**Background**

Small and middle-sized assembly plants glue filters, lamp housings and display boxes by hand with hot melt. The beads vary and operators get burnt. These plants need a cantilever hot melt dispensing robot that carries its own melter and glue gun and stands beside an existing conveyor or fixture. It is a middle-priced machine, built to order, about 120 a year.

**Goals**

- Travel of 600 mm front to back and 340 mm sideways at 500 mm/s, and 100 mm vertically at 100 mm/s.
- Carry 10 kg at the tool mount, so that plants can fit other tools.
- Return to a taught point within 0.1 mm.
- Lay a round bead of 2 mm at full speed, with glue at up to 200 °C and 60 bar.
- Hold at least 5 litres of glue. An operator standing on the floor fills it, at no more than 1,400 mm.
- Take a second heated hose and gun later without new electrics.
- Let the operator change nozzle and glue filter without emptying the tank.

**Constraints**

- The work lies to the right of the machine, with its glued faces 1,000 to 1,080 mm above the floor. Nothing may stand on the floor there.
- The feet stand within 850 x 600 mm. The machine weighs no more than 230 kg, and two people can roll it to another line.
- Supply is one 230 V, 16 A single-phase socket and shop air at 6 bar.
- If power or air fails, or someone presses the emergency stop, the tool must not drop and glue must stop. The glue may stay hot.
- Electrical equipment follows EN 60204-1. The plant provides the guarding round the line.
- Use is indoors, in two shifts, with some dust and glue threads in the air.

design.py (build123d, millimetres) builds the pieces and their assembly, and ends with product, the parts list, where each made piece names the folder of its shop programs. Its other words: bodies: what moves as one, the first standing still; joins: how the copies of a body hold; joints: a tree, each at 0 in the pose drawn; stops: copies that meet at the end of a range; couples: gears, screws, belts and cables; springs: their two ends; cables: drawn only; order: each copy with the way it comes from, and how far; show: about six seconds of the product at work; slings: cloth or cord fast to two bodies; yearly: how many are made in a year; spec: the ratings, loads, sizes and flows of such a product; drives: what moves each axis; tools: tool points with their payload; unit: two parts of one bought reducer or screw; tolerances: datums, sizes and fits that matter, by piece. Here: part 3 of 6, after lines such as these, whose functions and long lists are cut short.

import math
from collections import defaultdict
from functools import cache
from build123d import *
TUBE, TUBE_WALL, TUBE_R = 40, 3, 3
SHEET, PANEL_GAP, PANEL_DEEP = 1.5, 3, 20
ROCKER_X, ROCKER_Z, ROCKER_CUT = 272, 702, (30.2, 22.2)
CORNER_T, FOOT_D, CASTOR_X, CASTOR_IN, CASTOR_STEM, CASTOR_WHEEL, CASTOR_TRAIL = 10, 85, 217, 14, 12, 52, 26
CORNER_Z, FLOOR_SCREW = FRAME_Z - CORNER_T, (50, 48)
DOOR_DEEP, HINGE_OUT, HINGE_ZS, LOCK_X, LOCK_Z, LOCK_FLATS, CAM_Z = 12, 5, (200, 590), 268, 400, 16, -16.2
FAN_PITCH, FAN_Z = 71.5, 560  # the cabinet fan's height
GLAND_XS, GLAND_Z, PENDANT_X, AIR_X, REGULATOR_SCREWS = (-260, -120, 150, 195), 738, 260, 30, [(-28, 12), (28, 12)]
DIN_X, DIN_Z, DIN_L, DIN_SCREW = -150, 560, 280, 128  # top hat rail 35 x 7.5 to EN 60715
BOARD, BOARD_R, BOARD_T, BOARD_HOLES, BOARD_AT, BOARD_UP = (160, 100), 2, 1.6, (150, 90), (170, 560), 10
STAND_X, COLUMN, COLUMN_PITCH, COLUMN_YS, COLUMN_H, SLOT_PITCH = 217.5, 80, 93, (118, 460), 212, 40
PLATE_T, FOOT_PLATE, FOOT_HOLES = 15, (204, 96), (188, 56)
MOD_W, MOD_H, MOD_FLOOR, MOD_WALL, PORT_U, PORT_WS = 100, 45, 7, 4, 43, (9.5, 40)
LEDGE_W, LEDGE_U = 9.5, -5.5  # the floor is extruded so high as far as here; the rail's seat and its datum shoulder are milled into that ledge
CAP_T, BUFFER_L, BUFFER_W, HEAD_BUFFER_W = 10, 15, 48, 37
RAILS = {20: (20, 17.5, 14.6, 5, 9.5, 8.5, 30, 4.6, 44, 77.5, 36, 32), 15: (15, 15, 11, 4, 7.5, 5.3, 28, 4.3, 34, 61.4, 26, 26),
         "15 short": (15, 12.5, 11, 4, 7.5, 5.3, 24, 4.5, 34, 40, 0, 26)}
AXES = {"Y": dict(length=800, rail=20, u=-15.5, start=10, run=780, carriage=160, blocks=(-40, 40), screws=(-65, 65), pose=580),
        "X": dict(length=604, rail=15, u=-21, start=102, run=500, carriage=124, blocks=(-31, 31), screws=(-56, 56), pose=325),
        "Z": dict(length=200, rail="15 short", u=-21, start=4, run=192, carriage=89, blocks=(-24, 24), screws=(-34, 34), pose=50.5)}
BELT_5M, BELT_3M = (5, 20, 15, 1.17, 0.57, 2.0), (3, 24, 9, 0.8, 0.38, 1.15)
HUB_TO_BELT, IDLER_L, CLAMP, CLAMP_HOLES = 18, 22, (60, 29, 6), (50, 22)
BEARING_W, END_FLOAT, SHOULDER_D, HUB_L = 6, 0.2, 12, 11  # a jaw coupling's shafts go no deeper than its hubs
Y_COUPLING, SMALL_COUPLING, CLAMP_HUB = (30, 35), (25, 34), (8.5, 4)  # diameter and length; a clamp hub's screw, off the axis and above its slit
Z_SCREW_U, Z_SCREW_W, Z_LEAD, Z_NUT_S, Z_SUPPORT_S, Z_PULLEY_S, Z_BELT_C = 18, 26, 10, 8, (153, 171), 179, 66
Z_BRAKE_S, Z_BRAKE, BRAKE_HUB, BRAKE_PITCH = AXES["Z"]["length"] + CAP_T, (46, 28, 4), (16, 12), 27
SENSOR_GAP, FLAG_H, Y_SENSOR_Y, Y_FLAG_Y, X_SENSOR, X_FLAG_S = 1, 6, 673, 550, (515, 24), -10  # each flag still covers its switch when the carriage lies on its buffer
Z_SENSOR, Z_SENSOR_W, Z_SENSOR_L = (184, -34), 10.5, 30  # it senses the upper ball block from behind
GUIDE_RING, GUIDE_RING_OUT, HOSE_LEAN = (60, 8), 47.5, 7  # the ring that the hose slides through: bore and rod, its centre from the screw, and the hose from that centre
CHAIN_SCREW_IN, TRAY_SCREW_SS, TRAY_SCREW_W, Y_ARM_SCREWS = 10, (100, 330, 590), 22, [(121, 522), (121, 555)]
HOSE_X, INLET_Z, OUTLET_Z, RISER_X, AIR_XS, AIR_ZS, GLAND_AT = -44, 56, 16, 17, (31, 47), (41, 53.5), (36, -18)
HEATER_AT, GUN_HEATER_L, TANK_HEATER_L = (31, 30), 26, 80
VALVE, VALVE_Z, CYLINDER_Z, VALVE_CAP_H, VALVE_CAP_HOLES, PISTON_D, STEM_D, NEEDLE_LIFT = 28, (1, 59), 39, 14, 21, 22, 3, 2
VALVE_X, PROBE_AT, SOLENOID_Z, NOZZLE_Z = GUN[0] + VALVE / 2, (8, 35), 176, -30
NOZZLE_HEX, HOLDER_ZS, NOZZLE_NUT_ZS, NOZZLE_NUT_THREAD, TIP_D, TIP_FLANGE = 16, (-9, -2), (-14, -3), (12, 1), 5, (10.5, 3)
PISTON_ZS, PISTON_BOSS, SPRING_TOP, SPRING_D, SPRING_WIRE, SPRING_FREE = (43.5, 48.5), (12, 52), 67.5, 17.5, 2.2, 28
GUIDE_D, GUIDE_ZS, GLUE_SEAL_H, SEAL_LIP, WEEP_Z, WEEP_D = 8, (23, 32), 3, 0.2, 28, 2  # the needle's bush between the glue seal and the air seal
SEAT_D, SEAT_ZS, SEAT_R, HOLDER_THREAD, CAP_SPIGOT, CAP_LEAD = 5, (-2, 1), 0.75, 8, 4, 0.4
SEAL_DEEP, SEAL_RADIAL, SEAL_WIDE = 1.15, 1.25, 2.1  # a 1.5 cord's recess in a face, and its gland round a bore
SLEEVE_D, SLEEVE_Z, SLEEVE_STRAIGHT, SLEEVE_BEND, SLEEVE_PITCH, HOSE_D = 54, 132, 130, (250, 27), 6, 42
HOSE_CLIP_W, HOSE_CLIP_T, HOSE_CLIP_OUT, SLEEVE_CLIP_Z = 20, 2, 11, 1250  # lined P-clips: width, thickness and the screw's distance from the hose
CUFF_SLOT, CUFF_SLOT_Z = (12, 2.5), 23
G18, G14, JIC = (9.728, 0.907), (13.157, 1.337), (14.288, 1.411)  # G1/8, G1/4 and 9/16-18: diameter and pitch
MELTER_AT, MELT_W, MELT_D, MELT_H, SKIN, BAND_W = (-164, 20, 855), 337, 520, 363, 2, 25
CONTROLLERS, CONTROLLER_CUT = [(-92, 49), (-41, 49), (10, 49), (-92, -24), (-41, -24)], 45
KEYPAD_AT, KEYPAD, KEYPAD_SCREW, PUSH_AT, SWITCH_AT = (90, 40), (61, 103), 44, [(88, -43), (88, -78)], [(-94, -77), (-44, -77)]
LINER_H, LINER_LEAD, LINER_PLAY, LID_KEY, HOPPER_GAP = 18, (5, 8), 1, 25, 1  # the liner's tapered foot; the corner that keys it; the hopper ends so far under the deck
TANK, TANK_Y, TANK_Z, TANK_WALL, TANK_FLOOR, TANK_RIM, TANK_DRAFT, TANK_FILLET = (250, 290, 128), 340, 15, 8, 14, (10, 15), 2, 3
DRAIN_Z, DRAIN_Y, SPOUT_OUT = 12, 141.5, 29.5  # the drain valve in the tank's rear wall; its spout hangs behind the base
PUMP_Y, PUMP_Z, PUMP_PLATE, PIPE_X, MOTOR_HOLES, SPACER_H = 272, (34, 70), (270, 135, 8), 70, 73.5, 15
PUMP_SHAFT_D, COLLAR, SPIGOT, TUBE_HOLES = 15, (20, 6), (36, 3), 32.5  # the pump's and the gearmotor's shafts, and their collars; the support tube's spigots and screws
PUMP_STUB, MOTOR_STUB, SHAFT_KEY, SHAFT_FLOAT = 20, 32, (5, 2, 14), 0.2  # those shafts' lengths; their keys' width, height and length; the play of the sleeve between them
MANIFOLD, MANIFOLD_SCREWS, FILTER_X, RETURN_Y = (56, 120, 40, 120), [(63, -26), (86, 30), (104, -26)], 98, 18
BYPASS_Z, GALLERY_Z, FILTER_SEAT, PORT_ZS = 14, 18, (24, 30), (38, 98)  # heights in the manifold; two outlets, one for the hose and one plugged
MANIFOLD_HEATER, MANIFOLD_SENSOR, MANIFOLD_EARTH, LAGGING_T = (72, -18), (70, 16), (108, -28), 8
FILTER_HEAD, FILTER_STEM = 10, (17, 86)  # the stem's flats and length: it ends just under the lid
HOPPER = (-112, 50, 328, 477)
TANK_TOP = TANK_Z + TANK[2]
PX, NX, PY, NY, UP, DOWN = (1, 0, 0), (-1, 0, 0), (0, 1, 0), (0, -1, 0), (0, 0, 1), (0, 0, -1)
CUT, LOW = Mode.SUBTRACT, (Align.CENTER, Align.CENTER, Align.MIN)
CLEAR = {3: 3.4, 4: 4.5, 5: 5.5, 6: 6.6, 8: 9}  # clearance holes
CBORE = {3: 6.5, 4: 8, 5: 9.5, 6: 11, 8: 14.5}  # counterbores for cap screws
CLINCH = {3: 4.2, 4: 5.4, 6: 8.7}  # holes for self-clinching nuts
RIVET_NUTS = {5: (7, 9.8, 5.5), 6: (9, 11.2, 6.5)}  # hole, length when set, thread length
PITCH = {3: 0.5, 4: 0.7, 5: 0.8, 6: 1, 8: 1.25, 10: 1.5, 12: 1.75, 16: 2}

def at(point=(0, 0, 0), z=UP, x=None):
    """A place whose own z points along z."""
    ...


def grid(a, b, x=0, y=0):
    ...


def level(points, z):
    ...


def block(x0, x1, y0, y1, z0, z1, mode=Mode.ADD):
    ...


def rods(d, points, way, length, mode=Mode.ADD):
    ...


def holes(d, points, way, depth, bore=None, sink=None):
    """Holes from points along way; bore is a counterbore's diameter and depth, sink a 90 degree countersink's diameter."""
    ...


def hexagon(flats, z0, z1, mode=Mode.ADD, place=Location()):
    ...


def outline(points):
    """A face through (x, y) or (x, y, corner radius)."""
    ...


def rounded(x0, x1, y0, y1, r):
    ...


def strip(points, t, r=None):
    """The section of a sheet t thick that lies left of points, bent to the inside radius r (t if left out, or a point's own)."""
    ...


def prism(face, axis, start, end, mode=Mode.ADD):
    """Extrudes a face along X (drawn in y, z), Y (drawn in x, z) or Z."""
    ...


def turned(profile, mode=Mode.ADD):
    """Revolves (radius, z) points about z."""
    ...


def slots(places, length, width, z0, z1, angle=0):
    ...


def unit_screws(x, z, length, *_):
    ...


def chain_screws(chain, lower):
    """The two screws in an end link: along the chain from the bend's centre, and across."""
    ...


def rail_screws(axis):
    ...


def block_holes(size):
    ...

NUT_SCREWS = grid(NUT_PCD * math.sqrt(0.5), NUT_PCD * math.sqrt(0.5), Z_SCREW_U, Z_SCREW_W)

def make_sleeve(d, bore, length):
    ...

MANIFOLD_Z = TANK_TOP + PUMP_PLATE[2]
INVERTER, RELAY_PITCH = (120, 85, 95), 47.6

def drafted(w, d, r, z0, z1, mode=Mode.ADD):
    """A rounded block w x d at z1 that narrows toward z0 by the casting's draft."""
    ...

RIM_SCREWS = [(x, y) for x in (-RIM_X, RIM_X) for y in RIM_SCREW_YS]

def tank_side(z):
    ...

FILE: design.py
def make_support_tube():
    """The pump hangs on it: a spigot and four screws at each end."""
    z0, z1, r, h = PUMP_Z[1], TANK_TOP, SPIGOT[0] / 2 - 0.03, SPIGOT[1]
    with BuildPart() as tube:
        turned([(16, z0 - h), (r - 0.5, z0 - h), (r, z0 - h + 0.5), (r, z0), (28, z0), (28, z1), (r, z1), (r, z1 + h - 0.5), (r - 0.5, z1 + h), (16, z1 + h)])
        for z, way in ((z0, UP), (z1, DOWN)):
            holes(5, level(grid(TUBE_HOLES, TUBE_HOLES), z), way, 12)
    return tube.part


MOTOR_Z = MANIFOLD_Z + SPACER_H
PUMP_SHAFT_ZS, KEYWAY = (PUMP_Z[1] + 1, MOTOR_Z - 1), (SHAFT_KEY[0] + SHAFT_FLOAT, PUMP_SHAFT_D / 2 + SHAFT_KEY[1] + 0.4, SHAFT_KEY[2] + 1.5)  # width, reach from the axis, length


def make_pump_shaft():
    """A floating sleeve: it stands on the pump's shaft, is keyed to both shafts, and its play takes up their offset. Each keyway runs out into a cross hole."""
    (z0, z1), (width, reach, length) = PUMP_SHAFT_ZS, KEYWAY
    with BuildPart() as spindle:
        turned([(5.5, z0), (13, z0), (13.5, z0 + 0.5), (13.5, z1 - 0.5), (13, z1), (5.5, z1)])
        for z, way, deep in ((z0, UP, PUMP_STUB - 1), (z1, DOWN, MOTOR_STUB + 1)):
            holes(PUMP_SHAFT_D + SHAFT_FLOAT, [(0, 0, z)], way, deep)
            block(0, reach, -width / 2, width / 2, z, z + way[2] * length, CUT)
            holes(5.5, [(13.5, 0, z + way[2] * length)], NX, 9)
    return spindle.part


PIPE_ZS = (PUMP_Z[1] - 14, MANIFOLD_Z + 7)


def make_outlet_pipe():  # an O-ring at each end seals it in pump and manifold
    z0, z1 = PIPE_ZS
    groove = lambda z: [(5.97, z - 1), (4.75, z - 1), (4.75, z + 1), (5.97, z + 1)]
    with BuildPart() as pipe:
        turned([(3, z0), (5.5, z0), (5.97, z0 + 0.5), *groove(z0 + 3.5), *groove(z1 - 3.5), (5.97, z1 - 0.5), (5.5, z1), (3, z1)])
    return pipe.part


def make_manifold():
    """Round the pump's axis, on its plate, with a heater of its own. Glue rises, runs along the gallery, up into the filter and out through its mesh to the hoses.
    The bypass lets the rest back into the tank; backed right off, it drains filter and hose for service."""
    x0, x1, half, h = MANIFOLD
    with BuildPart() as manifold:
        block(x0, x1, -half, half, 0, h)
        holes(7, [(PIPE_X, 0, 0)], UP, GALLERY_Z + 5, bore=(12, 7.5), sink=13.2)
        holes(6.5, [(x1, 0, GALLERY_Z)], NX, x1 - PIPE_X, bore=(G18[0], 12.8))
        holes(12.1, [(FILTER_X, 0, h)], DOWN, h - GALLERY_Z + 5)
        holes(16.5, [(FILTER_X, 0, h)], DOWN, h - FILTER_SEAT[1], bore=(20, 17.5))
        holes(7, [(FILTER_X, half, z) for z in PORT_ZS], NY, half - 5, bore=(G14[0], 16.5))
        holes(5.5, [(PIPE_X, half, BYPASS_Z)], NY, half, bore=(G14[0], 16.5))
        holes(4.5, [(PIPE_X, RETURN_Y, 0)], UP, BYPASS_Z)
        holes(6, level(MANIFOLD_SCREWS, 0), UP, 16)
        holes(8.1, [(*MANIFOLD_HEATER, h)], DOWN, TANK_HEATER_L + 3, bore=(10, 12))
        holes(4, level([MANIFOLD_SENSOR, MANIFOLD_EARTH], h), DOWN, 8)
    return manifold.part


def make_filter_stem():
    """Welded on the filter's head, it reaches up through the deck: a socket turns it, and a hook in its eye lifts the filter out."""
    flats, length = FILTER_STEM
    with BuildPart() as stem:
        hexagon(flats, 0, length)
        holes(5.5, [(0, flats / 2, length - 7)], NY, flats)
    return stem.part


def make_tank_cover():
    x0, x1, y0, y1 = HOPPER
    with BuildPart() as cover:
        prism(rounded(-PUMP_PLATE[0] / 2, PUMP_PLATE[0] / 2, PUMP_Y + 50.5, TANK_Y + TANK[1] / 2 + TANK_RIM[0], 4), "Z", 0, SHEET)
        prism(rounded(x0 + 4, x1 - 4, y0 + 4, y1 - 4, 8), "Z", 0, SHEET, CUT)
        holes(CLEAR[5], [(x, TANK_Y + y, 0) for x, y in RIM_SCREWS if y > -30], UP, SHEET)
    return cover.part


HOPPER_H = MELT_H - SKIN - HOPPER_GAP - TANK_TOP - SHEET


def make_hopper_half():  # two of them, welded at their corners
    w, d = (HOPPER[1] - HOPPER[0]) / 2, (HOPPER[3] - HOPPER[2]) / 2
    with BuildPart() as half:
        prism(strip([(-w, d - SHEET), (-w, -d), (w, -d)], SHEET), "Z", 0, HOPPER_H)
    return half.part


# ---------------------------------------------------------------- bought parts

KEY = {3: 2.5, 4: 3, 5: 4, 6: 5, 8: 6}


def shank(d, top, length):
    return [(d / 2, top), (d / 2, 0.12 * d - length), (0.39 * d, -length), (0, -length)]


def make_cap_screw(d, length):
    r = {3: 5.5, 4: 7, 5: 8.5, 6: 10, 8: 13}[d] / 2
    with BuildPart() as screw:
        turned([(0, d), (0.9 * r, d), (r, 0.9 * d), (r, 0), *shank(d, 0, length)])
        hexagon(KEY[d], 0.45 * d, d, CUT)
    return screw.part


def make_button_screw(d, length):
    r, k = {3: 5.7, 4: 7.6, 5: 9.5, 6: 10.5}[d] / 2, 0.55 * d
    with BuildPart() as screw:
        turned([(0, k), (0.45 * r, k), (0.9 * r, 0.4 * k), (r, 0.15 * k), (r, 0), *shank(d, 0, length)])
        hexagon(KEY[d] * 0.8, 0.4 * k, k, CUT)
    return screw.part


def make_countersunk_screw(d, length):
    with BuildPart() as screw:
        turned([(0, 0), (1.12 * d, 0), *shank(d, -0.62 * d, length)])
        hexagon(KEY[d] * 0.8, -0.4 * d, 0, CUT)
    return screw.part


def make_set_screw(d, length):
    with BuildPart() as screw:
        turned([(0, 0), *shank(d, 0, length)])
        hexagon(d / 2, -0.4 * length, 0, CUT)
    return screw.part


def make_nut(d, flats, height):
    with BuildPart() as nut:
        hexagon(flats, 0, height)
        holes(d, [(0, 0, 0)], UP, height)
    return nut.part


def make_rivet_nut(d):
    """As set in the tubes' wall: its neck has folded to a collar behind it."""
    hole, length, threaded = RIVET_NUTS[d]
    r, collar, neck = hole / 2, 0.675 * hole, threaded - length
    return make_turned([(0.4 * hole, 0), (r + 0.5, 0), (r, -0.5), (r, -TUBE_WALL), (collar, -TUBE_WALL), (collar, neck), (r, neck), (r, -length), (d / 2, -length), (d / 2, neck), (0.4 * hole, neck)])


def make_clinch_nut(d, body, height):
    return make_stepped((CLINCH[d], -0.9, 0), (body, 0, height), bore=d)


def make_turned(profile):
    with BuildPart() as part:
        turned(profile)
    return part.part


def make_stepped(*steps, bore=0):
    """Round steps (diameter, from z, to z); a negative diameter is a hexagon's width over flats."""
    with BuildPart() as part:
        for d, z0, z1 in steps:
            rods(d, [(0, 0, z0)], UP, z1 - z0) if d > 0 else hexagon(-d, z0, z1)
        if bore:
            holes(bore, [(0, 0, -200)], UP, 400)
    return part.part


def make_o_ring(bore, cord):
    with BuildPart() as ring:
        Torus((bore + cord) / 2, cord / 2)
    return ring.part


def make_foot():
    r = FOOT_D / 2
    return make_turned([(0, 12), (r - 1, 12), (r - 1, 16), (13, 33), (12, 33), (12, 44, 3), (8, 44), (8, 120), (0, 120)])


def make_foot_ring():
    return make_turned([(0, 7), (FOOT_D / 2, 7), (FOOT_D / 2, 12, 1), (0, 12)])

def make_foot_pad():
    return make_turned([(0, 0), (FOOT_D / 2, 0, 1.5), (FOOT_D / 2, 7), (0, 7)])


def make_castor_fork():
    """The wheel trails toward +x."""
    top, axle = CORNER_Z - 8, CASTOR_WHEEL / 2
    with BuildPart() as fork:
        rods(46, [(0, 0, top - 4)], UP, 4)
        block(0, 23, -19, 19, top - 4, top)
        rods(40, [(0, 0, top)], UP, 3)
        hexagon(19, top + 3, CORNER_Z)
        rods(CASTOR_STEM, [(0, 0, CORNER_Z)], UP, CORNER_T - 0.5)
        for y in (-19, 16):
            prism(outline([(-15, top - 2), (-15, top - 20, 14), (CASTOR_TRAIL + 2, axle - 17, 9), (CASTOR_TRAIL + 13, axle + 4, 9), (15, top - 2)]), "Y", y, y + 3)
        holes(8, [(CASTOR_TRAIL, -19, axle)], PY, 38)
    return fork.part


def make_castor_wheel():
    r = CASTOR_WHEEL / 2
    return make_turned([(13, -15), (r, -15, 5), (r, 15, 5), (13, 15)])


def make_castor_hub():
    return make_stepped((-12, -24, -19), (8, -19, 19), (26, -16, 16), (-12, 19, 24))


def make_castor_pedal():
    top = CORNER_Z - 8
    with BuildPart() as pedal:
        prism(strip([(23, top - 3), (44, top - 3, 10), (66, top - 15)], 2.5), "Y", -20, 20)
    return pedal.part


def make_hinge_half(upper):
    """Half of a lift-off flag hinge round its pin; the lower half carries the pin."""
    side, z = (1, 0) if upper else (-1, -30)
    with BuildPart() as half:
        rods(10, [(0, 0, z)], UP, 30)
        block(0, side * 24, -HINGE_OUT, 3 - HINGE_OUT, z, z + 30)
        rods(5.1 if upper else 5, [(0, 0, 0)], UP, 22 if upper else 20, CUT if upper else Mode.ADD)
    return half.part


def make_lock_barrel():
    with BuildPart() as barrel:
        rods(19, [(0, 0, 0)], DOWN, 16)
        block(-10, 10, -LOCK_FLATS / 2, LOCK_FLATS / 2, -16, 0, Mode.INTERSECT)
        rods(23, [(0, 0, 0)], UP, 2.5)
        holes(13.1, [(0, 0, 2.5)], DOWN, 19)
    return barrel.part


def make_lock_plug():
    with BuildPart() as plug:
        rods(13, [(0, 0, 2.5)], DOWN, 2.5 - CAM_Z)
        block(-4, 4, -4, 4, CAM_Z - 1.9, CAM_Z)  # the square that drives the cam
        block(-3.9, 3.9, -1.1, 1.1, -8, 2.5, CUT)
        holes(4, [(0, 0, CAM_Z - 2)], UP, 8)
    return plug.part


def make_lock_cam():
    with BuildPart() as cam:
        prism(rounded(-8, 35, -8, 8, 5), "Z", -2, 0)
        block(-4.05, 4.05, -4.05, 4.05, -2, 0, CUT)
    return cam.part


def make_fan():
    with BuildPart() as fan:
        prism(rounded(-40, 40, -40, 40, 4), "Z", 0, 25)
        holes(76, [(0, 0, 0)], UP, 25)
        rods(32, [(0, 0, 0)], UP, 23)
        with PolarLocations(0, 4, 45):
            Box(38.5, 3, 3, align=(Align.MIN, Align.CENTER, Align.MIN))
        with PolarLocations(26, 7):
            with Locations(Location((0, 0, 14), (35, 0, 0))):
                Box(21, 16, 1.2)
        holes(4, level(grid(FAN_PITCH, FAN_PITCH), 0), UP, 25)
    return fan.part


def make_unit(length, height, deep):
    """A cased unit on z = 0 with two fixing ears, cooling slots and a row of terminals."""
    with BuildPart() as unit:
        block(-length / 2, length / 2, -height / 2, height / 2, 0, deep)
        block(-length / 2 - 12, length / 2 + 12, -12, 12, 0, 2)
        block(-length / 2, 14 - length / 2, -height / 2, height / 2, deep - 14, deep, CUT)
        holes(5, [(7 - length / 2, y, deep - 14) for y in range(9 - height // 2, height // 2 - 6, 9)], DOWN, 3)
        slots([(x, 0) for x in range(26 - length // 2, length // 2 - 8, 14)], height - 14, 4, deep - 1.5, deep, 90)
        holes(CLEAR[4], [(x, 0, 0) for x, _ in unit_screws(0, 0, length)], UP, 2)
    return unit.part


def make_din_rail():
    with BuildPart() as rail:
        prism(outline([(-13.5, 0), (13.5, 0), (13.5, 6.5), (17.5, 6.5), (17.5, 7.5), (12.5, 7.5), (12.5, 1), (-12.5, 1), (-12.5, 7.5), (-17.5, 7.5), (-17.5, 6.5), (-13.5, 6.5)]), "X", -DIN_L / 2, DIN_L / 2)
        holes(CLEAR[4], [(x, 0, 0) for x in (-DIN_SCREW, DIN_SCREW)], UP, 1)
    return rail.part


def make_din_unit(width, height, deep):
    """A device whose two catches snap behind the rail's lips; z = 0 is the rail's face."""
    h = height / 2
    with BuildPart() as unit:
        prism(outline([(-h, 0), (h, 0), (h, 0.65 * deep), (h / 2, 0.65 * deep), (h / 2, deep), (-h / 2, deep), (-h / 2, 0.65 * deep), (-h, 0.65 * deep)]), "X", -width / 2, width / 2)
        for side in (-1, 1):
            prism(outline([(side * y, z) for y, z in ((17.5, 0), (17.5, -1), (16.9, -1), (17.5, -4), (18.8, -4), (18.8, 0))]), "X", -width / 2, width / 2)
        holes(5, [(x - width / 2, y, 0.65 * deep) for x in range(6, int(width), 11) for y in (-0.75 * h, 0.75 * h)], DOWN, 4)
    return unit.part


def make_glue_seal():
    bore, stem, h = GUIDE_D / 2, STEM_D / 2, GLUE_SEAL_H
    return make_turned([(stem + 0.05, h), (stem + 0.05, h / 2), (stem - SEAL_LIP, 0.5), (stem, 0), (stem + 0.6, 0), (stem + 0.7, h - 1), (bore - 0.7, h - 1), (bore - 0.8, 0), (bore, 0), (bore + SEAL_LIP, 0.5),
                        (bore - 0.05, h / 2), (bore - 0.05, h)])


def make_grommet(hole, bore, t=SKIN, lip=3.5):
    """For a panel that lies between z = 0 and t."""
    r, flange = hole / 2, hole / 2 + lip
    return make_turned([(bore / 2, -2.2), (flange, -2.2, 1), (flange, 0), (r, 0), (r, t), (flange, t), (flange, t + 2.2, 1), (bore / 2, t + 2.2)])


REGULATOR_PORT = 23


def make_air_regulator():
    """z = 0 is its bracket's back, y is up."""
    with BuildPart() as regulator:
        block(-34, 34, 4, 20, 0, 2)
        block(-20, 20, -18, 20, 0, 42)
        rods(34, [(0, -18, REGULATOR_PORT)], NY, 48)
        rods(28, [(0, 20, REGULATOR_PORT)], PY, 32)
        rods(38, [(0, 0, 42)], UP, 14)
        for side, way in ((-1, PX), (1, NX)):
            holes(5, [(side * 20, 0, REGULATOR_PORT)], way, 20, bore=(G18[0], 8))
        holes(CLEAR[4], level(REGULATOR_SCREWS, 0), UP, 2)
    return regulator.part


def make_metal_button():
    return make_turned([(0, 2.2), (7.5, 2.2), (7.5, 1), (8.2, 1), (8.2, 2.5), (10.5, 2.5), (13, 0.8), (13, 0), (11, 0), (11, -16), (9, -16), (9, -30), (0, -30)])


def make_stop_button():
    with BuildPart() as button:
        turned([(0, 30), (9, 29.8), (9.3, 29.2), (10.2, 29.2), (10.5, 29.6), (13, 29.3), (18, 26, 4), (18, 19), (11, 16), (11, 9), (14.5, 9), (14.5, 0), (11, 0), (11, -14), (0, -14)])
        with Locations((0, 0, 18)):
            with PolarLocations(18.2, 36):
                Cylinder(0.8, 9, align=LOW, mode=CUT)
    return button.part


def make_contact_block():
    with BuildPart() as contacts:
        rods(29, [(0, 0, 0)], DOWN, 15)
        block(-18, 18, -10, 10, -38, -15)
        holes(22, [(0, 0, 0)], DOWN, 14)
        holes(5, level(grid(24, 10), -38), UP, 2)
    return contacts.part


def make_push_button():
    return make_turned([(0, 3), (11.5, 3), (11.5, 9), (15, 9, 1.5), (15, 0), (11, 0), (11, -14), (0, -14)])


def make_button_cap():
    return make_turned([(0, 3), (11.4, 3), (11.4, 9, 1), (0, 8.5)])


def barbs(half, width, panel):
    """Two sprung wings on the faces y = -half and half that catch behind a panel."""
    for side in (-1, 1):
        prism(outline([(side * y, z) for y, z in ((half - 1, -panel), (half + 0.7, -panel), (half - 0.1, -panel - 7), (half - 1, -panel - 7))]), "X", -width / 2, width / 2)
        block(-width / 2 - 1, width / 2 + 1, side * (half - 2.5), side * (half - 1), -panel - 7, -0.3, CUT)


def make_rocker_housing():
    w, h = ROCKER_CUT[0] / 2 - 0.1, ROCKER_CUT[1] / 2 - 0.1
    with BuildPart() as housing:
        prism(rounded(-18, 18, -13.5, 13.5, 1.5), "Z", 0, 2.5)
        block(-w, w, -h, h, -22, 0)
        block(-12, 12, -8.3, 8.3, -4, 2.5, CUT)
        barbs(h, 14, SHEET)
    return housing.part


def make_rocker():
    with BuildPart() as rocker:
        prism(outline([(-11.9, -4), (11.9, -4), (11.9, 7), (0, 4), (-11.9, 3.2)]), "Y", -8.2, 8.2)
    return rocker.part


def make_round_switch():
    with BuildPart() as switch:
        turned([(0, -3), (7.6, -3), (7.6, 3), (12, 3, 1.5), (12, 0), (10, 0), (10, -20), (0, -20)])
        barbs(10, 4, SKIN)
    return switch.part


def make_round_rocker():
    return make_turned([(0, -3), (7.5, -3), (7.5, 6, 3.5), (0, 6)])


def make_controller():
    half = CONTROLLER_CUT / 2 - 0.1
    with BuildPart() as controller:
        prism(rounded(-24, 24, -24, 24, 1), "Z", 0, 7)
        block(-half, half, -half, half, -80, 0)
        block(-20, 20, -5, 20, 6.5, 7, CUT)
        rods(5, [(x, -14, 7) for x in (-13.5, -4.5, 4.5, 13.5)], UP, 0.7)
        barbs(half, 20, SKIN)
    return controller.part


KEYS, KEY_MAT = [(x, 12) for x in (-18, -6, 6, 18)] + [(x, -4) for x in (-16, 0, 16)], (-23, 23, -8, 16)


def make_keypad():
    w, h = KEYPAD[0] / 2, KEYPAD[1] / 2
    with BuildPart() as keypad:
        prism(rounded(-w, w, -h, h, 2), "Z", 0, 3)
        prism(rounded(6 - w, w - 6, -36, 36, 2), "Z", -18, 0)
        loft([Pos(0, 0, z) * rounded(k - w, w - k, k - h, h - k, 2) for z, k in ((3, 0), (7, 4))], ruled=True)
        for side in (-1, 1):  # each screw lies in a scoop
            prism(outline([(-w + 2, side * h), (w - 2, side * h), (w - 13, side * 38), (13 - w, side * 38)]), "Z", 3, 7, CUT)
        block(-22, 22, 19, 32, 6, 7, CUT)
        block(*KEY_MAT, 5, 6, CUT)
        slots(KEYS, 9, 6, 6, 7)
        rods(12, [(9, -24, 7)], UP, 10)
        holes(CLEAR[3], [(0, v, 0) for v in (-KEYPAD_SCREW, KEYPAD_SCREW)], UP, 3)
    return keypad.part


def make_keypad_keys():
    with BuildPart() as keys:
        block(*KEY_MAT, 5, 6)
        with BuildSketch(Plane.XY.offset(6)):
            with Locations(*KEYS):
                SlotOverall(9, 6)
        extrude(amount=2)
    return keys.part


def make_relay():
    with BuildPart() as relay:
        block(-22, 22, -30, 30, 0, 23)
        for y in (-1, 1):
            block(-5, 5, y * 18, y * 30, 3, 23, CUT)
        holes(CLEAR[4], [(0, y, 0) for y in (-RELAY_PITCH / 2, RELAY_PITCH / 2)], UP, 3)
        holes(7, level(grid(26, 44), 23), DOWN, 4)
    return relay.part


def rail_section(size, play):
    w, h, n = RAILS[size][0] / 2 + play, RAILS[size][1], RAILS[size][2] / 2 + play
    side = [(w, -play), (w, h * 0.45), (n, h * 0.58), (n, h * 0.68), (w, h * 0.8), (w, h + play)]
    return outline(side + [(-u, v) for u, v in side[::-1]])


def make_profile_rail(axis):
    a = AXES[axis]
    _, h, _, screw, head, sink = RAILS[a["rail"]][:6]
    with BuildPart() as rail:
        prism(rail_section(a["rail"], 0), "X", 0, a["run"])
        holes(CLEAR[screw], [(s - a["start"], 0, h) for s, _ in rail_screws(axis)], DOWN, h, bore=(head, sink))
    return rail.part


def make_ball_block(size):
    screw, _, _, h, gap, w, length = RAILS[size][3:10]
    with BuildPart() as runner:
        block(-0.33 * length, 0.33 * length, -w / 2, w / 2, gap, h)
        block(-length / 2, length / 2, 0.6 - w / 2, w / 2 - 0.6, gap, h - 1.2)
        prism(rail_section(size, 0.05), "X", -length / 2, length / 2, CUT)
        holes(screw, level(block_holes(size), h), DOWN, screw + 1)
    return runner.part


def belt_radius(belt):
    return belt[0] * belt[1] / (2 * math.pi)


def make_belt(belt, centres):
    """Round two like pulleys at x = 0 and x = centres."""
    pitch, _, width, back, land, depth = belt
    r = belt_radius(belt)
    half = centres + math.pi * r

    def point(s, h):
        turn, s = divmod(s, half)
        x, y = (s, r + h) if s < centres else (centres + (r + h) * math.sin((s - centres) / r), (r + h) * math.cos((s - centres) / r))
        return (centres - x, -y) if turn else (x, y)

    tooth = [(-0.33 * pitch, -land), (-0.18 * pitch, -land - depth), (0.18 * pitch, -land - depth), (0.33 * pitch, -land)]
    with BuildPart() as loop:
        with BuildSketch(Plane.XY.offset(-width / 2)):
            with Locations((centres / 2, 0)):
                SlotCenterToCenter(centres, 2 * (r + back))
        extrude(amount=width)
        prism(outline([point((k + 0.5) * pitch + u, h) for k in range(round(2 * half / pitch)) for u, h in tooth]), "Z", -width / 2, width / 2, CUT)
    return loop.part


def toothed_wheel(belt, z0, z1, flange, t):
    _, teeth, _, _, land, depth = belt
    tip, root = belt_radius(belt) - land - 0.03, belt_radius(belt) - land - depth - 0.15
    groove = [(-0.38, tip), (-0.24, root), (0.24, root), (0.38, tip)]
    prism(outline([(r * math.cos(a), r * math.sin(a)) for k in range(teeth) for u, r in groove for a in [(k + 0.5 + u) * 2 * math.pi / teeth]]), "Z", z0, z1)
    if flange:
        rods(flange, [(0, 0, z0), (0, 0, z1 - t)], UP, t)


def make_pulley(belt, bore, hub, hub_l, length, flange, t):
    with BuildPart() as pulley:
        toothed_wheel(belt, hub_l, length, flange, t)
        rods(hub, [(0, 0, 0)], UP, hub_l)
        holes(bore, [(0, 0, 0)], UP, length)
        holes(4, [(0, 0, 4)], PY, hub)
    return pulley.part


def make_idler():
    with BuildPart() as idler:
        toothed_wheel(BELT_5M, -10, 10, 35, 1.5)
        holes(12.1, [(0, 0, -10)], UP, 20)
    return idler.part


def make_coupling(d, length, first, second, clamps=False):
    r, middle, (out, up) = d / 2, length / 2, CLAMP_HUB
    with BuildPart() as coupling:
        turned([(0, 0), (r, 0), (r, middle - 2), (r - 1, middle - 2), (r - 1, middle + 2), (r, middle + 2), (r, length), (0, length)])
        for bore, z, way in ((first, 0, UP), (second, length, DOWN)):
            holes(bore, [(0, 0, z)], way, HUB_L + 0.3)
            if clamps:
                block(0, r, -0.5, 0.5, z, z + way[2] * HUB_L, CUT)
                holes(3, [(out, r, z + way[2] * HUB_L / 2)], NY, d, bore=(CLEAR[3], r))
                holes(5.8, [(out, r, z + way[2] * HUB_L / 2)], NY, r - up)
            else:
                holes(4, [(0, 0, z + way[2] * HUB_L / 2)], PY, d)
    return coupling.part


def make_dowel(d, length):
    return make_turned([(0, 0), (0.4 * d, 0), (d / 2, 0.1 * d), (d / 2, length - 0.1 * d), (0.4 * d, length), (0, length)])


def make_stepper(frame, length, flange, hole):
    side, pitch, pilot, d = frame[:4]
    with BuildPart() as motor:
        prism(rounded(-side / 2, side / 2, -side / 2, side / 2, 4), "Z", -length, 0)
        for x, y in grid(side, side):
            prism(rounded(x - side + pitch - 1, x + side - pitch + 1, y - side + pitch - 1, y + side - pitch + 1, 4), "Z", -length, -flange, CUT)
        rods(pilot, [(0, 0, 0)], UP, 1.6)
        holes(d + 0.1, [(0, 0, 1.6)], DOWN, 21.6)
        holes(hole, level(grid(pitch, pitch), 0), DOWN, flange)
    return motor.part


def make_motor_shaft(d, length, flat):
    with BuildPart() as spindle:
        turned([(0, -20), (d / 2, -20), (d / 2, length - 0.5), (d / 2 - 0.5, length), (0, length)])
        block(-d, d, flat, d, 3, length, CUT)
    return spindle.part


def make_ball_screw():
    shoulder, end = Z_SUPPORT_S[1] - 14, Z_BRAKE_S + BRAKE_HUB[1]
    with BuildPart() as screw:
        turned([(0, 2), (5.4, 2), (6, 2.6), (6, shoulder), (4, shoulder), (4, Z_PULLEY_S - 1), (3.175, Z_PULLEY_S - 1), (3.175, end), (0, end)])
        block(-4, 4, 2.7, 4, Z_PULLEY_S, end, CUT)
    return screw.part


def make_ball_nut():
    with BuildPart() as nut:
        rods(40, [(0, 0, 0)], UP, 10)
        block(-20, 20, -15, 15, 0, 10, Mode.INTERSECT)
        rods(24, [(0, 0, 10)], UP, 30)
        holes(12.1, [(0, 0, 0)], UP, 40)
        holes(CLEAR[4], [(u - Z_SCREW_U, w - Z_SCREW_W, 0) for u, w in NUT_SCREWS], UP, 10, bore=(7.4, 4.2))
    return nut.part


def make_z_brake():  # its disc slides on the hub
    d, length, sunk = Z_BRAKE
    with BuildPart() as brake:
        rods(d, [(0, 0, 0)], UP, length)
        holes(BRAKE_HUB[0] + 1, [(0, 0, 0)], UP, BRAKE_HUB[1] + 3)
        holes(CLEAR[3], level(grid(BRAKE_PITCH, BRAKE_PITCH), length), DOWN, length, bore=(CBORE[3], sunk))
    return brake.part


def make_brake_hub():
    d, length = BRAKE_HUB
    with BuildPart() as hub:
        rods(d, [(0, 0, 0)], UP, length)
        holes(6.35, [(0, 0, 0)], UP, length)
        holes(4, [(0, 0, 5)], PY, d)
    return hub.part


def make_buffer():
    return make_turned([(0, -6), (2, -6), (2, 0), (7.5, 0), (7.5, BUFFER_L, 1.5), (0, BUFFER_L)])


def make_chain_end(chain):
    """The bracket in a chain's last link, on z = 0, with two threads."""
    half = chain[0] / 2 - 1.6
    with BuildPart() as end:
        block(0, 2 * CHAIN_SCREW_IN - 2, -half, half, 0, chain[1] - 2)
        block(0, 2 * CHAIN_SCREW_IN, 1.2 - half, half - 1.2, 4, chain[1], CUT)
        holes(4, chain_end_screws(chain), UP, 4)
    return end.part


def chain_end_screws(chain):
    return [(CHAIN_SCREW_IN, u, 0) for _, u in chain_screws(chain, True)]


def make_drag_chain(chain):
    """x = 0 is the bend's centre and both runs lie toward -x."""
    width, height, pitch, r, lower, upper = chain
    total, wall = lower + math.pi * r + upper, 1.2
    count = round(total / pitch)

    def point(s, h):
        turn = min(max(s - lower, 0), math.pi * r) / r
        return (min(s - lower, 0) - max(s - lower - math.pi * r, 0) + (r + h) * math.sin(turn), r + height / 2 - (r + h) * math.cos(turn))

    def band(s0, s1, h0, h1):
        marks = [s0, *[s for s in (lower, lower + math.pi * r) if s0 + 1 < s < s1 - 1], s1]
        run = lambda a, b, h: Edge.make_three_point_arc(point(a, h), point((a + b) / 2, h), point(b, h)) if lower < (a + b) / 2 < lower + math.pi * r else Edge.make_line(point(a, h), point(b, h))
        return Face(Wire([run(a, b, h) for h in (h0, h1) for a, b in zip(marks, marks[1:])] + [Edge.make_line(point(s, h0), point(s, h1)) for s in (s0, s1)]))

    links = [(k * total / count, (k + 1) * total / count) for k in range(count)]
    plates = [band(a + 0.6, b - 0.6, 0.3 - height / 2, height / 2 - 0.3).make_holes([Wire.make_circle(0.24 * height, Plane(point((a + b) / 2, 0)))]) for a, b in links]
    bars = [band(a + 0.9, b - 0.9, height / 2 - wall - 0.2, height / 2 - 0.2) for a, b in links[1:-1]] + [band(a + 4, b - 4, 0.2 - height / 2, wall + 0.2 - height / 2) for a, b in links]
    with BuildPart() as drag:
        for side in (-1, 1):
            prism(band(0, total, -height / 2, height / 2), "Y", *sorted((side * (width / 2 - 0.8), side * (width / 2 - 1.6))))
            prism(Sketch(plates), "Y", *sorted((side * (width / 2 - 0.8), side * width / 2)))
        prism(Sketch(bars), "Y", 1.6 - width / 2, width / 2 - 1.6)
    return drag.part


ELBOW_TOP = INLET_Z + 22


def make_elbow():
    """G1/4 into the gun, 9/16-18 flare to the hose; in the gun's coordinates."""
    with BuildPart() as elbow:
        rods(G14[0], [(0, 0, INLET_Z)], PX, 10)
        rods(14.5, [(0, 0, INLET_Z)], NX, 2)
        rods(10, [(0, 0, INLET_Z)], NX, -HOSE_X)
        for x0, x1, flats in ((12, 22, 15), (24, 30, 13)):
            hexagon(flats, x0, x1, place=at((0, 0, INLET_Z), NX))
        block(HOSE_X - 7.5, HOSE_X + 7.5, -7.5, 7.5, INLET_Z - 7.5, INLET_Z + 9)
        rods(JIC[0], [(HOSE_X, 0, INLET_Z + 9)], UP, ELBOW_TOP - INLET_Z - 9)
        holes(6, [(10, 0, INLET_Z)], NX, 10 - HOSE_X)
        holes(7, [(HOSE_X, 0, ELBOW_TOP)], DOWN, ELBOW_TOP - INLET_Z + 4)
    return elbow.part


def make_hose_nut():
    """z = 0 is the flare's end."""
    with BuildPart() as nut:
        hexagon(19, -9, 7)
        rods(15, [(0, 0, 7)], UP, 27)
        holes(6, [(0, 0, -9)], UP, 43, bore=(JIC[0], 9))
    return nut.part


def make_hose_cuff():
    with BuildPart() as cuff:
        turned([(7.5, 14), (22, 14, 5), (22, 74), (3, 74), (3, 34), (7.5, 34)])
        with PolarLocations(22, 4, 45):
            with Locations((0, 0, CUFF_SLOT_Z)):
                Box(6, *CUFF_SLOT, mode=CUT)
    return cuff.part


def make_hose_clip(d):
    """The hose runs along y; the two ends lie on z = 0, and the screw goes through them at the origin."""
    half, t, x = HOSE_CLIP_W / 2, HOSE_CLIP_T, -d / 2 - HOSE_CLIP_OUT
    with BuildPart() as clip:
        prism(outline([(x + 1, -half), (half, -half, 4), (half, half, 4), (x + 1, half)]), "Z", 0, 2 * t)
        rods(d + 2 * t, [(x, -half, d / 2 + t)], PY, HOSE_CLIP_W)
        holes(d, [(x, -half, d / 2 + t)], PY, HOSE_CLIP_W)
        holes(CLEAR[6], [(0, 0, 0)], UP, 2 * t)
    return clip.part


def make_hose_guide():
    """The hose slides through the ring along y; the lug lies on z = 0, and the screw goes through it at the origin."""
    (bore, rod), half, t = GUIDE_RING, HOSE_CLIP_W / 2, 2 * HOSE_CLIP_T
    root = (bore + rod) / 2 - GUIDE_RING_OUT
    with BuildPart() as guide:
        with Locations(at((-GUIDE_RING_OUT, 0, t / 2), PY, NX)):
            Torus((bore + rod) / 2, rod / 2)
        prism(outline([(root, -rod / 4), (1 - half, -half, 4), (half, -half, 4), (half, half, 4), (1 - half, half, 4), (root, rod / 4)]), "Z", 0, t)
        holes(CLEAR[6], [(0, 0, 0)], UP, t)
    return guide.part


def make_hose_sleeve():
    """Corrugated; it rises from z = 0 and leans toward +x."""
    radius, angle = SLEEVE_BEND
    along = lambda s: Pos(0, 0, s) if s < SLEEVE_STRAIGHT else Pos(radius, 0, SLEEVE_STRAIGHT) * Rot(0, math.degrees((s - SLEEVE_STRAIGHT) / radius), 0) * Pos(-radius, 0, 0)
    ring = Face(Wire.make_circle(SLEEVE_D / 2 - 2.5), [Wire.make_circle(22)])
    with BuildPart() as rib:
        turned([(23, -1.8), (SLEEVE_D / 2, -1.3), (SLEEVE_D / 2, 1.3), (23, 1.8)])
    with BuildPart() as sleeve:
        prism(ring, "Z", 0, SLEEVE_STRAIGHT)
        revolve(Pos(0, 0, SLEEVE_STRAIGHT) * ring, Axis((radius, 0, SLEEVE_STRAIGHT), PY), angle)
        add([along(s) * rib.part for s in range(2, int(SLEEVE_STRAIGHT + radius * math.radians(angle)) - 1, SLEEVE_PITCH)])
    return sleeve.part


def make_compression_fitting():
    with BuildPart() as fitting:
        rods(G18[0], [(0, 0, -7)], UP, 7)
        hexagon(12, 0, 10)
        rods(9.5, [(0, 0, 10)], UP, 6)
        holes(4, [(0, 0, 16)], DOWN, 23, bore=(6, 11))
    return fitting.part


SOLENOID_X, SOLENOID_H, SOLENOID_TOPS = sum(AIR_XS) / 2, 29, (-14.5, 0, 14.5)


def make_solenoid_valve():
    with BuildPart() as valve:
        prism(rounded(-22, 22, -9, 9, 1), "Z", 0, SOLENOID_H)
        holes(4, [(x - SOLENOID_X, 0, 0) for x in AIR_XS], UP, 12, bore=(G18[0], 8))
        holes(4, [(x, 0, SOLENOID_H) for x in SOLENOID_TOPS], DOWN, 12, bore=(G18[0], 8))
        holes(3.3, [(x, -9, SOLENOID_H / 2) for x in (-17, 17)], PY, 18)
    return valve.part


def make_solenoid_end():
    with BuildPart() as end:
        block(22, 30, -9, 9, 1, SOLENOID_H - 1)
    return end.part


def make_solenoid_coil():
    with BuildPart() as coil:
        block(-38, -22, -9, 9, 1, SOLENOID_H - 1)
        block(-40, -38, -7, 7, 4, SOLENOID_H - 2)
        block(-53.5, -40, -9, 9, 3, SOLENOID_H)
        block(-53.5, -42, -8, 8, SOLENOID_H, SOLENOID_H + 28)
        rods(11, [(-42, 0, SOLENOID_H + 22)], PX, 15)
    return coil.part


def make_cable_clip():
    with BuildPart() as clip:
        prism(rounded(-5, 12, -5, 5, 2), "Z", 0, 1.2)
        rods(9, [(12, -5, 4.5)], PY, 10)
        holes(6.6, [(12, -5, 4.5)], PY, 10)
        holes(CLEAR[4], [(0, 0, 0)], UP, 1.2)
    return clip.part


def make_cable_tie():
    with BuildPart() as tie:
        add(make_stepped((7, -1.25, 1.25), bore=5))
        block(3, 7, -2, 2, -2, 2)
    return tie.part


def make_spare_plug():
    """It hangs from its lead at z = 0."""
    with BuildPart() as plug:
        rods(8, [(0, 0, 0)], DOWN, 16)
        prism(rounded(-6.5, 6.5, -5, 5, 1.5), "Z", -40, -16)
        holes(3, level(grid(6, 4.5), -40), UP, 8)
    return plug.part


def make_needle_spring():
    return make_sleeve(SPRING_D, SPRING_D - 2 * SPRING_WIRE, SPRING_TOP - PISTON_ZS[1])


def make_jacket():
    z0, z1 = TANK_FLOOR + 4, TANK[2] - TANK_RIM[1] - TANK_FILLET
    w, d = 2 * tank_side(z1), TANK[1] - TANK[0] + 2 * tank_side(z1)
    with BuildPart() as jacket:
        drafted(w + 22, d + 22, 35, z0, z1)
        drafted(*TANK[:2], 24, 0, TANK[2], CUT)
        block(-14, 14, 0, TANK[1], 0, DRAIN_Z + 14, CUT)
    return jacket.part


def make_lagging():
    """Between the manifold and the motor, and round its front."""
    (x0, x1, half, h), t = MANIFOLD, LAGGING_T
    with BuildPart() as lagging:
        prism(outline([(x0, half), (x0 - t, half), (x0 - t, -half - t, t), (x1, -half - t), (x1, -half), (x0, -half)]), "Z", 0, h)
    return lagging.part


def make_drain_valve():
    """It screws in toward -z; its spout points along -y, and a key turns the spindle in its end."""
    with BuildPart() as valve:
        add(make_stepped((G14[0], -10, 0), (-17, 0, 8), (16, 8, SPOUT_OUT + 7.5)))
        rods(10, [(0, 0, SPOUT_OUT)], NY, TANK_Z + DRAIN_Z + 12)
        holes(7, [(0, 0, -10)], UP, 30)
        holes(7, [(0, -12, SPOUT_OUT)], NY, 40)
        hexagon(5, SPOUT_OUT + 2, SPOUT_OUT + 7.5, CUT)
    return valve.part


def make_heater(length):
    """It screws in toward -z."""
    return make_stepped((8, -length, -6), (10, -6, 0), (-12, 0, 4))


def make_thermostat():
    with BuildPart() as stat:
        prism(rounded(-20, 20, -5, 5, 3), "Z", 0, 0.8)
        rods(14, [(0, 0, 0)], UP, 11)
        holes(CLEAR[4], [(x, 0, 0) for x in (-15, 15)], UP, 1)
    return stat.part


PUMP_CBORE = 8


def make_gear_pump():
    z0, z1 = PUMP_Z
    with BuildPart() as pump:
        rods(72, [(0, 0, z0)], UP, z1 - z0)
        prism(rounded(0, PIPE_X + 12, -12, 12, 11), "Z", z0 + 8, z1)
        holes(PUMP_SHAFT_D + 0.1, [(0, 0, z1)], DOWN, 30, bore=(SPIGOT[0], SPIGOT[1] + 0.5))
        holes(COLLAR[0] + 0.2, [(0, 0, z1 - 30)], UP, COLLAR[1] + 0.05)
        holes(6, [(PIPE_X, 0, z1)], DOWN, 22, bore=(12, 14))
        holes(14, [(-20, 0, z0)], UP, 12)
        holes(CLEAR[5], level(grid(TUBE_HOLES, TUBE_HOLES), z0), UP, z1 - z0, bore=(CBORE[5], PUMP_CBORE))
    return pump.part


def make_keyed_shaft(inside, length):
    (width, height, key), r = SHAFT_KEY, PUMP_SHAFT_D / 2
    with BuildPart() as spindle:
        turned([(0, -inside), (COLLAR[0] / 2, -inside), (COLLAR[0] / 2, COLLAR[1] - inside), (r - 0.015, COLLAR[1] - inside), (r - 0.015, length - 0.8), (r - 0.8, length), (0, length)])
        block(0, r + height, -width / 2, width / 2, 2, 2 + key)
    return spindle.part


def make_glue_filter():
    """z = 0 is the seat of its head; glue enters its hollow nose and leaves by the windows, which the mesh covers"""
    nose = FILTER_SEAT[0] + 0.5 - MANIFOLD[3]
    with BuildPart() as cartridge:
        add(make_stepped((12, nose, -13), (20, -13, 0), (24, 0, 2), (-19, 2, FILTER_HEAD)))
        holes(8, [(0, 0, nose)], UP, -nose - 14)
        holes(5.5, [(0, -6, z - MANIFOLD[3]) for z in range(PORT_ZS[0], PORT_ZS[1] + 1, 10)], PY, 12)
    return cartridge.part


def make_gearmotor():
    """z = 0 is the gearhead's face; the motor stands above it."""
    with BuildPart() as motor:
        prism(rounded(-45, 45, -45, 45, 4), "Z", 0, 60)
        rods(80, [(0, 0, 60)], UP, 126)
        with Locations((0, 0, 110)):
            with PolarLocations(42, 16, 11.25):
                Box(6, 3, 90)
        rods(88, [(0, 0, 158)], UP, 28)
        holes(PUMP_SHAFT_D + 0.1, [(0, 0, 20)], DOWN, 20, bore=(COLLAR[0] + 0.2, COLLAR[1] + 0.05))
        holes(CLEAR[6], level(grid(MOTOR_HOLES, MOTOR_HOLES), 0), UP, 60)
    return motor.part


def make_slot_nut():
    with BuildPart() as nut:
        prism(outline([(-3.9, 1), (3.9, 1), (3.9, 4), (9, 4), (9, 6.5), (5, 10.5), (-5, 10.5), (-9, 6.5), (-9, 4), (-3.9, 4)]), "Z", -11, 11)
        holes(8, [(0, 0, 0)], PY, 11)
    return nut.part


def make_standoff():
    with BuildPart() as standoff:
        hexagon(5, 0, BOARD_UP)
        rods(3, [(0, 0, 0)], DOWN, 5)
        holes(3, [(0, 0, BOARD_UP)], DOWN, 6)
    return standoff.part


def make_shoulder_screw():
    neck = IDLER_L + 0.25
    with BuildPart() as screw:
        turned([(0, -7), (3, -7), (3, 0), (3.99, 0), (3.99, neck), (6.5, neck), (6.5, neck + 5), (0, neck + 5)])
        hexagon(4, neck + 2, neck + 5, CUT)
    return screw.part


# ---------------------------------------------------------------- list of pieces

PIECES = {}


def thread(male, size, start, way, length):
    d, pitch = size if isinstance(size, tuple) else (size, PITCH[size])
    return {"male": male, "d": d, "pitch": pitch, "from": list(start), "to": [a + b * length for a, b in zip(start, way)]}


def male(size, z, length):
    return [thread(True, size, (0, 0, z), UP if length > 0 else DOWN, abs(length))]


def tapped(size, points, way, length):
    return [thread(False, size, p, way, length) for p in points]


def made(material, finish, *names, **words):
    for name in names:
        PIECES[name] = {"folder": name.lower().replace(" ", "_"), "material": material, "finish": finish, **words}


def bought(sold_as, *parts, **words):
    """Each part: name, material, finish, grams and its threads."""
    for name, material, finish, grams, *threads in parts:
        PIECES[name] = {"bought": sold_as, "material": material, "finish": finish, "grams": grams, **words, **({"threads": sum(threads, [])} if threads else {})}


WHITE, BLUE, GREY, BLACK, SILVER = "#e6e6e3 paint", "#0b45cc paint", "#62666b paint", "black paint", "#dcdddf aluminium"
ZERO = [(0, 0, 0)]
made("mild steel S235", WHITE, "Post", "Cross rail", "Side rail", "Top rail", "Console beam", "Corner plate", "Lock tab")
made("steel DC01", WHITE, "Fascia", "Apron", "Cheek", "Front panel", "Side panel", "Door", "Floor", "Gland plate")
made("mild steel S235", "#9a9da1 nickel", "Top plate")
made("galvanised steel DX51D", "zinc steel", "Electrical plate", "Partition")
made("FR4", "green plastic", "Control board")
made("aluminium 6063-T6", SILVER, "Column", "Column bracket", "Arm beam", "Z motor bracket", "Y body", "X body", "Z body", "Y cover", "X cover", "Z cover")
made("aluminium 6061-T6", SILVER, "Foot plate", "Front module plate", "Rear module plate", "End cap", "Brake cap", "Y carriage", "X carriage", "Z carriage", "Belt clamp", "Clamp block", "Stop block", "Idler fork", "Idler plate",
     "Drive head", "Y motor mount", "X motor mount", "Nut block", "Screw support", "Saddle", "Z adapter", "Gun plate", "Gun clamp", "Manifold")
made("aluminium 6061-T6", "#b9b2a6 aluminium", "Gun block", "Valve cap")
made("aluminium 6061-T6", "#c4beb4 aluminium", "Gun cover")
made("aluminium 5052-H32", SILVER, "Chain shelf", "Chain tray", "Y chain arm", "Belt guard")
made("steel C45", "blackened steel", "Y drive shaft", "Y link shaft", "X drive shaft", "Outlet pipe", "Support tube")
made("mild steel S235", "zinc steel", "Pump plate", "X chain arm", "Hose bracket")
made("stainless steel 304", "stainless steel", "Bearing retainer", "Air pipe", "Tank cover", "Hopper half", "Needle spring", "Pump shaft", "Filter stem")
made("stainless steel 303", "stainless steel", "Gun rod")
made("stainless steel 420", "ground steel", "Needle")
made("phosphor bronze", "bronze", "Piston", "Needle bush")
made("stainless steel 303", "#77705f stainless steel", "Valve body", threads=tapped(G18, [(0, 0, VALVE_Z[0] + SEAL_DEEP)], UP, HOLDER_THREAD) + tapped(4, [(PROBE_AT[0], -VALVE / 2, PROBE_AT[1])], PY, 5.5))
made("stainless steel 303", "stainless steel", "Seat holder", threads=male(G18, VALVE_Z[0] + HOLDER_THREAD, 1.5 - HOLDER_THREAD) + male(NOZZLE_NUT_THREAD, HOLDER_ZS[0], HOLDER_ZS[1] - HOLDER_ZS[0] - 1.5))
made("stainless steel 303", "#8d877c stainless steel", "Nozzle nut", threads=tapped(NOZZLE_NUT_THREAD, [(0, 0, NOZZLE_NUT_ZS[1])], DOWN, 7.5))
made("brass C360", "brass", "Nozzle")
made("mild steel S235", BLACK, "Melter base", "Hood lug", "Skid", "Handle")
made("steel DC01", GREY, "Melter right side", "Melter left side", "Edge band", "Sill", "Deck", "Ledge", "Melter rear")
made("steel DC01", BLUE, "Melter front", "Lid", "Lid liner")
made("aluminium 5052-H32", BLUE, "Window frame")
made("steel DC01", "#2c2d30 paint", "Faceplate")
made("aluminium A356", "#33363a ptfe", "Tank")

for piece, place, length in (("Rear module plate", (0, Y_SENSOR_Y - COLUMN_YS[1], -PLATE_T), PLATE_T), ("X body", (*X_SENSOR, 0), MOD_FLOOR)):
    PIECES[piece]["threads"] = tapped((8, 1), [place], UP, length)
PIECES["Z body"]["threads"] = tapped((5, 0.5), [(*Z_SENSOR, 0)], UP, LEDGE_W)

for piece, standard in {"Nut M4": "ISO4032 M4", "Foot nut": "ISO4035 M16", "Sensor nut": "ISO4035 M8x1", "Idler pin": "ISO2338 8x30", "Rod dowel": "ISO2338 3x8", "Washer M4": "ISO7089 M4", "Home flag": "ISO4762 M6x6", "Z stop pad": "FOOT 10x3",
                        "Dowel": "ISO2338 5x12", "Head dowel": "ISO2338 3x10", "Z sensor nut": "ISO4035 M5x0.5", "Bearing inner ring": "BEARING 6900", "Bearing outer ring": "BEARING 6900"}.items():
    PIECES[piece] = {"bought": standard}
for d in CLINCH:
    PIECES[f"Clinch nut M{d}"] = {"bought": f"CLINCH M{d}"}
for d, (_, length, threaded) in RIVET_NUTS.items():
    bought(f"blind rivet nut M{d}, small countersunk head, sheet 0.5-3, steel", (f"Rivet nut M{d}", "steel", "zinc steel", 1.6 if d == 5 else 3.4, tapped(d, [(0, 0, -length)], UP, threaded)), set=True)
O_RINGS = {"Stem seal": (3, 1.5), "Port seal": (4, 1.5), "Pipe seal": (9.5, 1.5), "Holder seal": (10, 1.5), "Piston seal": (19.5, 1.5), "Cap seal": (22.5, 1.5)}
for piece, (bore, cord) in O_RINGS.items():
    PIECES[piece] = {"bought": f"ORING {bore}x{cord}", "material": "rubber FKM"}
bought("levelling foot M16 x 80, base 85 with damping pad, 800 kg", ("Foot", "steel", "chrome", 420, male(16, 120, -76)), ("Foot ring", "steel", "dark grey paint", 120), ("Foot pad", "polyurethane", "#e8681a plastic", 45))
bought("swivel castor 52 x 30 with M12 stem, 100 kg", ("Castor fork", "steel", BLACK, 170, male(CASTOR_STEM, CORNER_Z, CORNER_T - 0.5)), ("Castor wheel", "PA6", "black plastic", 52), ("Castor hub", "steel", "zinc steel", 90),
       ("Castor pedal", "steel", BLACK, 35))
bought("weld-on lift-off hinge 60 x 10", ("Hinge pin leaf", "mild steel S235", WHITE, 36), ("Hinge door leaf", "mild steel S235", WHITE, 29))
bought("cam lock 19 x 16", ("Lock barrel", "zinc", "chrome", 18, male((19, 1), 0, -16)), ("Lock plug", "zinc", "chrome", 15, tapped(4, [(0, 0, CAM_Z - 1.9)], UP, 7.9)))
bought("large washer M4, 4.3 x 12 x 1", ("Cam washer", "steel", "zinc steel", 0.8))
bought("self-adhesive EPDM washer 5.3 x 14 x 2", ("Panel washer", "rubber EPDM", "black rubber", 0.3))
bought("lock nut M19 x 1", ("Lock nut", "steel", "zinc steel", 4, tapped((19, 1), ZERO, UP, 3)))
bought("cam 35 for a cam lock", ("Lock cam", "steel", "zinc steel", 10))
bought("axial fan 80 x 80 x 25, 24 V 2 W", ("Fan", "PBT", "black plastic", 85, tapped(4, level(grid(FAN_PITCH, FAN_PITCH), 0), UP, 25)))
bought("enclosed power supply 230 V to 48 V 12.5 A, 600 W", ("Motor supply", "aluminium", "aluminium", 1150))
bought("enclosed power supply 230 V to 24 V 4.5 A, 108 W", ("Logic supply", "aluminium", "aluminium", 340))
bought("mains filter 250 V 20 A", ("Mains filter", "steel", "zinc steel", 220))
bought("stepper driver 24 to 80 V, 7.2 A peak, with an alarm output", ("Y driver", "aluminium", BLACK, 600))
bought("stepper driver 20 to 80 V, 4.2 A peak, with alarm and brake outputs", ("Stepper driver", "aluminium", BLACK, 280))
bought("frequency inverter 230 V 0.4 kW with safe torque off and a torque limit", ("Inverter", "PC", "dark grey plastic", 800))
bought("top hat rail 35 x 7.5", ("DIN rail", "steel", "zinc steel", 105))
bought("circuit breaker with residual current trip, 2-pole C16, 230 V", ("Breaker", "PA6", "white plastic", 220))
bought("contactor 3-pole 25 A, coil 24 V, with a mirror contact", ("Contactor", "PA6", "grey plastic", 350))
bought("contactor 3-pole 25 A, coil 230 V, with a holding contact", ("Heater contactor", "PA6", "grey plastic", 350))
bought("fuse holder for a DIN rail, 3 ways, 250 V, with fuses 10 A, 4 A and 1 A", ("Fuse holder", "PA6", "white plastic", 110))
bought("safety relay 24 V, 2 channels, manual reset, 4 contacts", ("Safety relay", "PA6", "yellow plastic", 180))
bought("terminal blocks 4 mm2, 12 ways, 32 A", ("Terminals", "PA6", "grey plastic", 130))
bought("brass standoff M3 x 10, male and female", ("Standoff", "brass", "brass", 2, male(3, 0, -5), tapped(3, [(0, 0, BOARD_UP)], DOWN, 6)))
bought("cable gland M25 with strain relief for a 10 mm cord", ("Cord gland", "PA6", "black plastic", 18, male((25, 1.5), 0, -10)))
bought("cable gland M25 with a seal for several cables", ("Cable gland", "PA6", "black plastic", 16, male((25, 1.5), 0, -10)))
bought("lock nut M25 x 1.5", ("Gland nut", "PA6", "black plastic", 2.5, tapped((25, 1.5), ZERO, UP, 6)))
bought("circular panel socket GX16, 8 pins, keyed, 125 V 5 A", ("Pendant socket", "zinc", "nickel", 12, male((16, 1), 0, 11.5)))
bought("lock nut M16 x 1", ("Pendant socket nut", "brass", "nickel", 1.4, tapped((16, 1), ZERO, UP, 2)))
bought("circular panel socket GX20, 8 female contacts, keyed, 250 V 5 A", ("Hose socket", "zinc", "nickel", 20, male((20, 1), 0, 13)))
bought("lock nut M20 x 1", ("Hose socket nut", "brass", "nickel", 2.4, tapped((20, 1), ZERO, UP, 2)))
bought("air filter regulator G1/8 with gauge, 1 to 6 bar, 40 micron", ("Air regulator", "aluminium", "aluminium", 260, tapped(G18, [(-20, 0, REGULATOR_PORT)], PX, 8), tapped(G18, [(20, 0, REGULATOR_PORT)], NX, 8)))
bought("stainless push button for a 22 mm hole, flat head, 24 V 2 A", ("Fascia button", "stainless steel 304", "stainless steel", 34, male((22, 1), 0, -16)))
bought("lock nut M22 x 1", ("Button nut", "brass", "nickel", 4, tapped((22, 1), ZERO, UP, 3)))
bought("emergency stop button 22 mm, 36 mm head, twist release", ("Emergency stop", "PC", "#d91c1c plastic", 28, male((22, 1.5), 0, -14)))
bought("contact block for 22 mm buttons, 2 contacts, 10 A", ("Contact block", "PA6", "black plastic", 28, tapped((22, 1.5), ZERO, DOWN, 14)))
bought("industrial push button 22 mm, flush", ("Push button", "zinc", "chrome", 30, male((22, 1.5), 0, -14)), ("Start cap", "PC", "#0d8a4e plastic", 2.5), ("Power cap", "PC", "#d62424 plastic", 2.5))
bought("lit rocker switch, cut-out 30.2 x 22.2, 2-pole, 20 A, 230 V", ("Mains switch", "PA6", "black plastic", 14), ("Mains rocker", "PC", "#c01414 plastic", 4))
bought("lit round rocker switch, hole 20, 10 A 250 V", ("Zone switch", "PA6", "black plastic", 6), ("Zone rocker", "PC", "#7d1010 plastic", 1.6))
bought("panel temperature controller 48 x 48, 230 V, 12 V output for SSR, with a ready contact", ("Temperature controller", "ABS", "#5b5a5a plastic", 120))
bought("remote keypad of the inverter, with speed knob", ("Inverter keypad", "ABS", "#1d1e20 plastic", 80), ("Keypad keys", "silicone", "#6fa58a plastic", 2))
bought("solid state relay 60 x 44 for heaters, 230 V 25 A, 12 V input", ("Solid state relay", "PBT", "black plastic", 105))
bought("weld stud M4 x 20", ("Weld stud", "mild steel S235", "copper", 2, male(4, 20, -19)))
bought("slot nut M8 for an 8 mm slot", ("Slot nut", "steel", "zinc steel", 18, tapped(8, [(0, 1, 0)], PY, 9.5)))
bought("profile rail and carriage 20, standard, 17.8 kN", ("Y rail", "bearing steel", "ground steel", 1720), ("Rail block 20", "bearing steel", "ground steel", 300, tapped(5, level(block_holes(20), 30), DOWN, 6)))
bought("profile rail and carriage 15, standard, 11.4 kN", ("X rail", "bearing steel", "ground steel", 725), ("Rail block 15", "bearing steel", "ground steel", 180, tapped(4, level(block_holes(15), 28), DOWN, 5)))
bought("profile rail and carriage 15, low and short, 5.3 kN", ("Z rail", "bearing steel", "ground steel", 235), ("Rail block 15 short", "bearing steel", "ground steel", 90, tapped(4, level(block_holes("15 short"), 24), DOWN, 5)))
bought("timing belt HTD 5M, 15 wide, steel cords, 1660 long", ("Y belt", "rubber", "black rubber", 100))
bought("timing belt HTD 5M, 15 wide, steel cords, 1170 long", ("X belt", "rubber", "black rubber", 70))
bought("timing belt HTD 3M, 9 wide, endless, 204 long", ("Z belt", "rubber", "black rubber", 4.5))
bought("timing pulley HTD 5M, 20 teeth, 15 mm belt, bore 12", ("Drive pulley", "aluminium 6061", "aluminium", 37, tapped(4, [(0, 6, 4)], PY, 5.5)))
bought("timing pulley HTD 5M, 20 teeth, 15 mm belt, bore 10", ("X drive pulley", "aluminium 6061", "aluminium", 40, tapped(4, [(0, 5, 4)], PY, 6.5)))
bought("timing pulley HTD 3M, 24 teeth, 9 mm belt, bore 6.35", ("Z pulley", "aluminium 6061", "aluminium", 15, tapped(4, [(0, 3.2, 4)], PY, 4.8)))
bought("timing pulley HTD 3M, 24 teeth, 9 mm belt, bore 6.35, without flanges", ("Z motor pulley", "aluminium 6061", "aluminium", 13, tapped(4, [(0, 3.2, 4)], PY, 4.8)))
bought("idler pulley HTD 5M, 20 teeth, on two ball bearings, bore 8", ("Idler pulley", "aluminium 6061", "aluminium", 36), ("Idler bearing", "bearing steel", "ground steel", 10))
bought("shoulder screw 8 x 22.25, M6 x 7", ("Shoulder screw", "steel", "black steel", 15, male(6, 0, -7)))
bought("jaw coupling 30 x 35, bores 10 and 14, 7.5 N m", ("Y motor coupling", "aluminium", "aluminium", 52, tapped(4, [(0, 5, HUB_L / 2)], PY, 10), tapped(4, [(0, 7, Y_COUPLING[1] - HUB_L / 2)], PY, 8)))
bought("jaw coupling 25 x 34 with clamp hubs, bores 10 and 10, 5 N m",
       ("Link coupling", "aluminium", "aluminium", 34, tapped(3, [(CLAMP_HUB[0], -0.5, z) for z in (HUB_L / 2, SMALL_COUPLING[1] - HUB_L / 2)], NY, 8)))
bought("jaw coupling 25 x 34, bores 10 and 8, 5 N m", ("X motor coupling", "aluminium", "aluminium", 35, tapped(4, [(0, 5, HUB_L / 2)], PY, 7.5), tapped(4, [(0, 4, SMALL_COUPLING[1] - HUB_L / 2)], PY, 8.5)))
bought("NEMA stepper motor 34, 86 x 80, shaft 14, 4.5 N m, 5.5 A", ("Y motor", "laminated steel", BLACK, 2250), ("Y motor shaft", "stainless steel 303", "ground steel", 66))
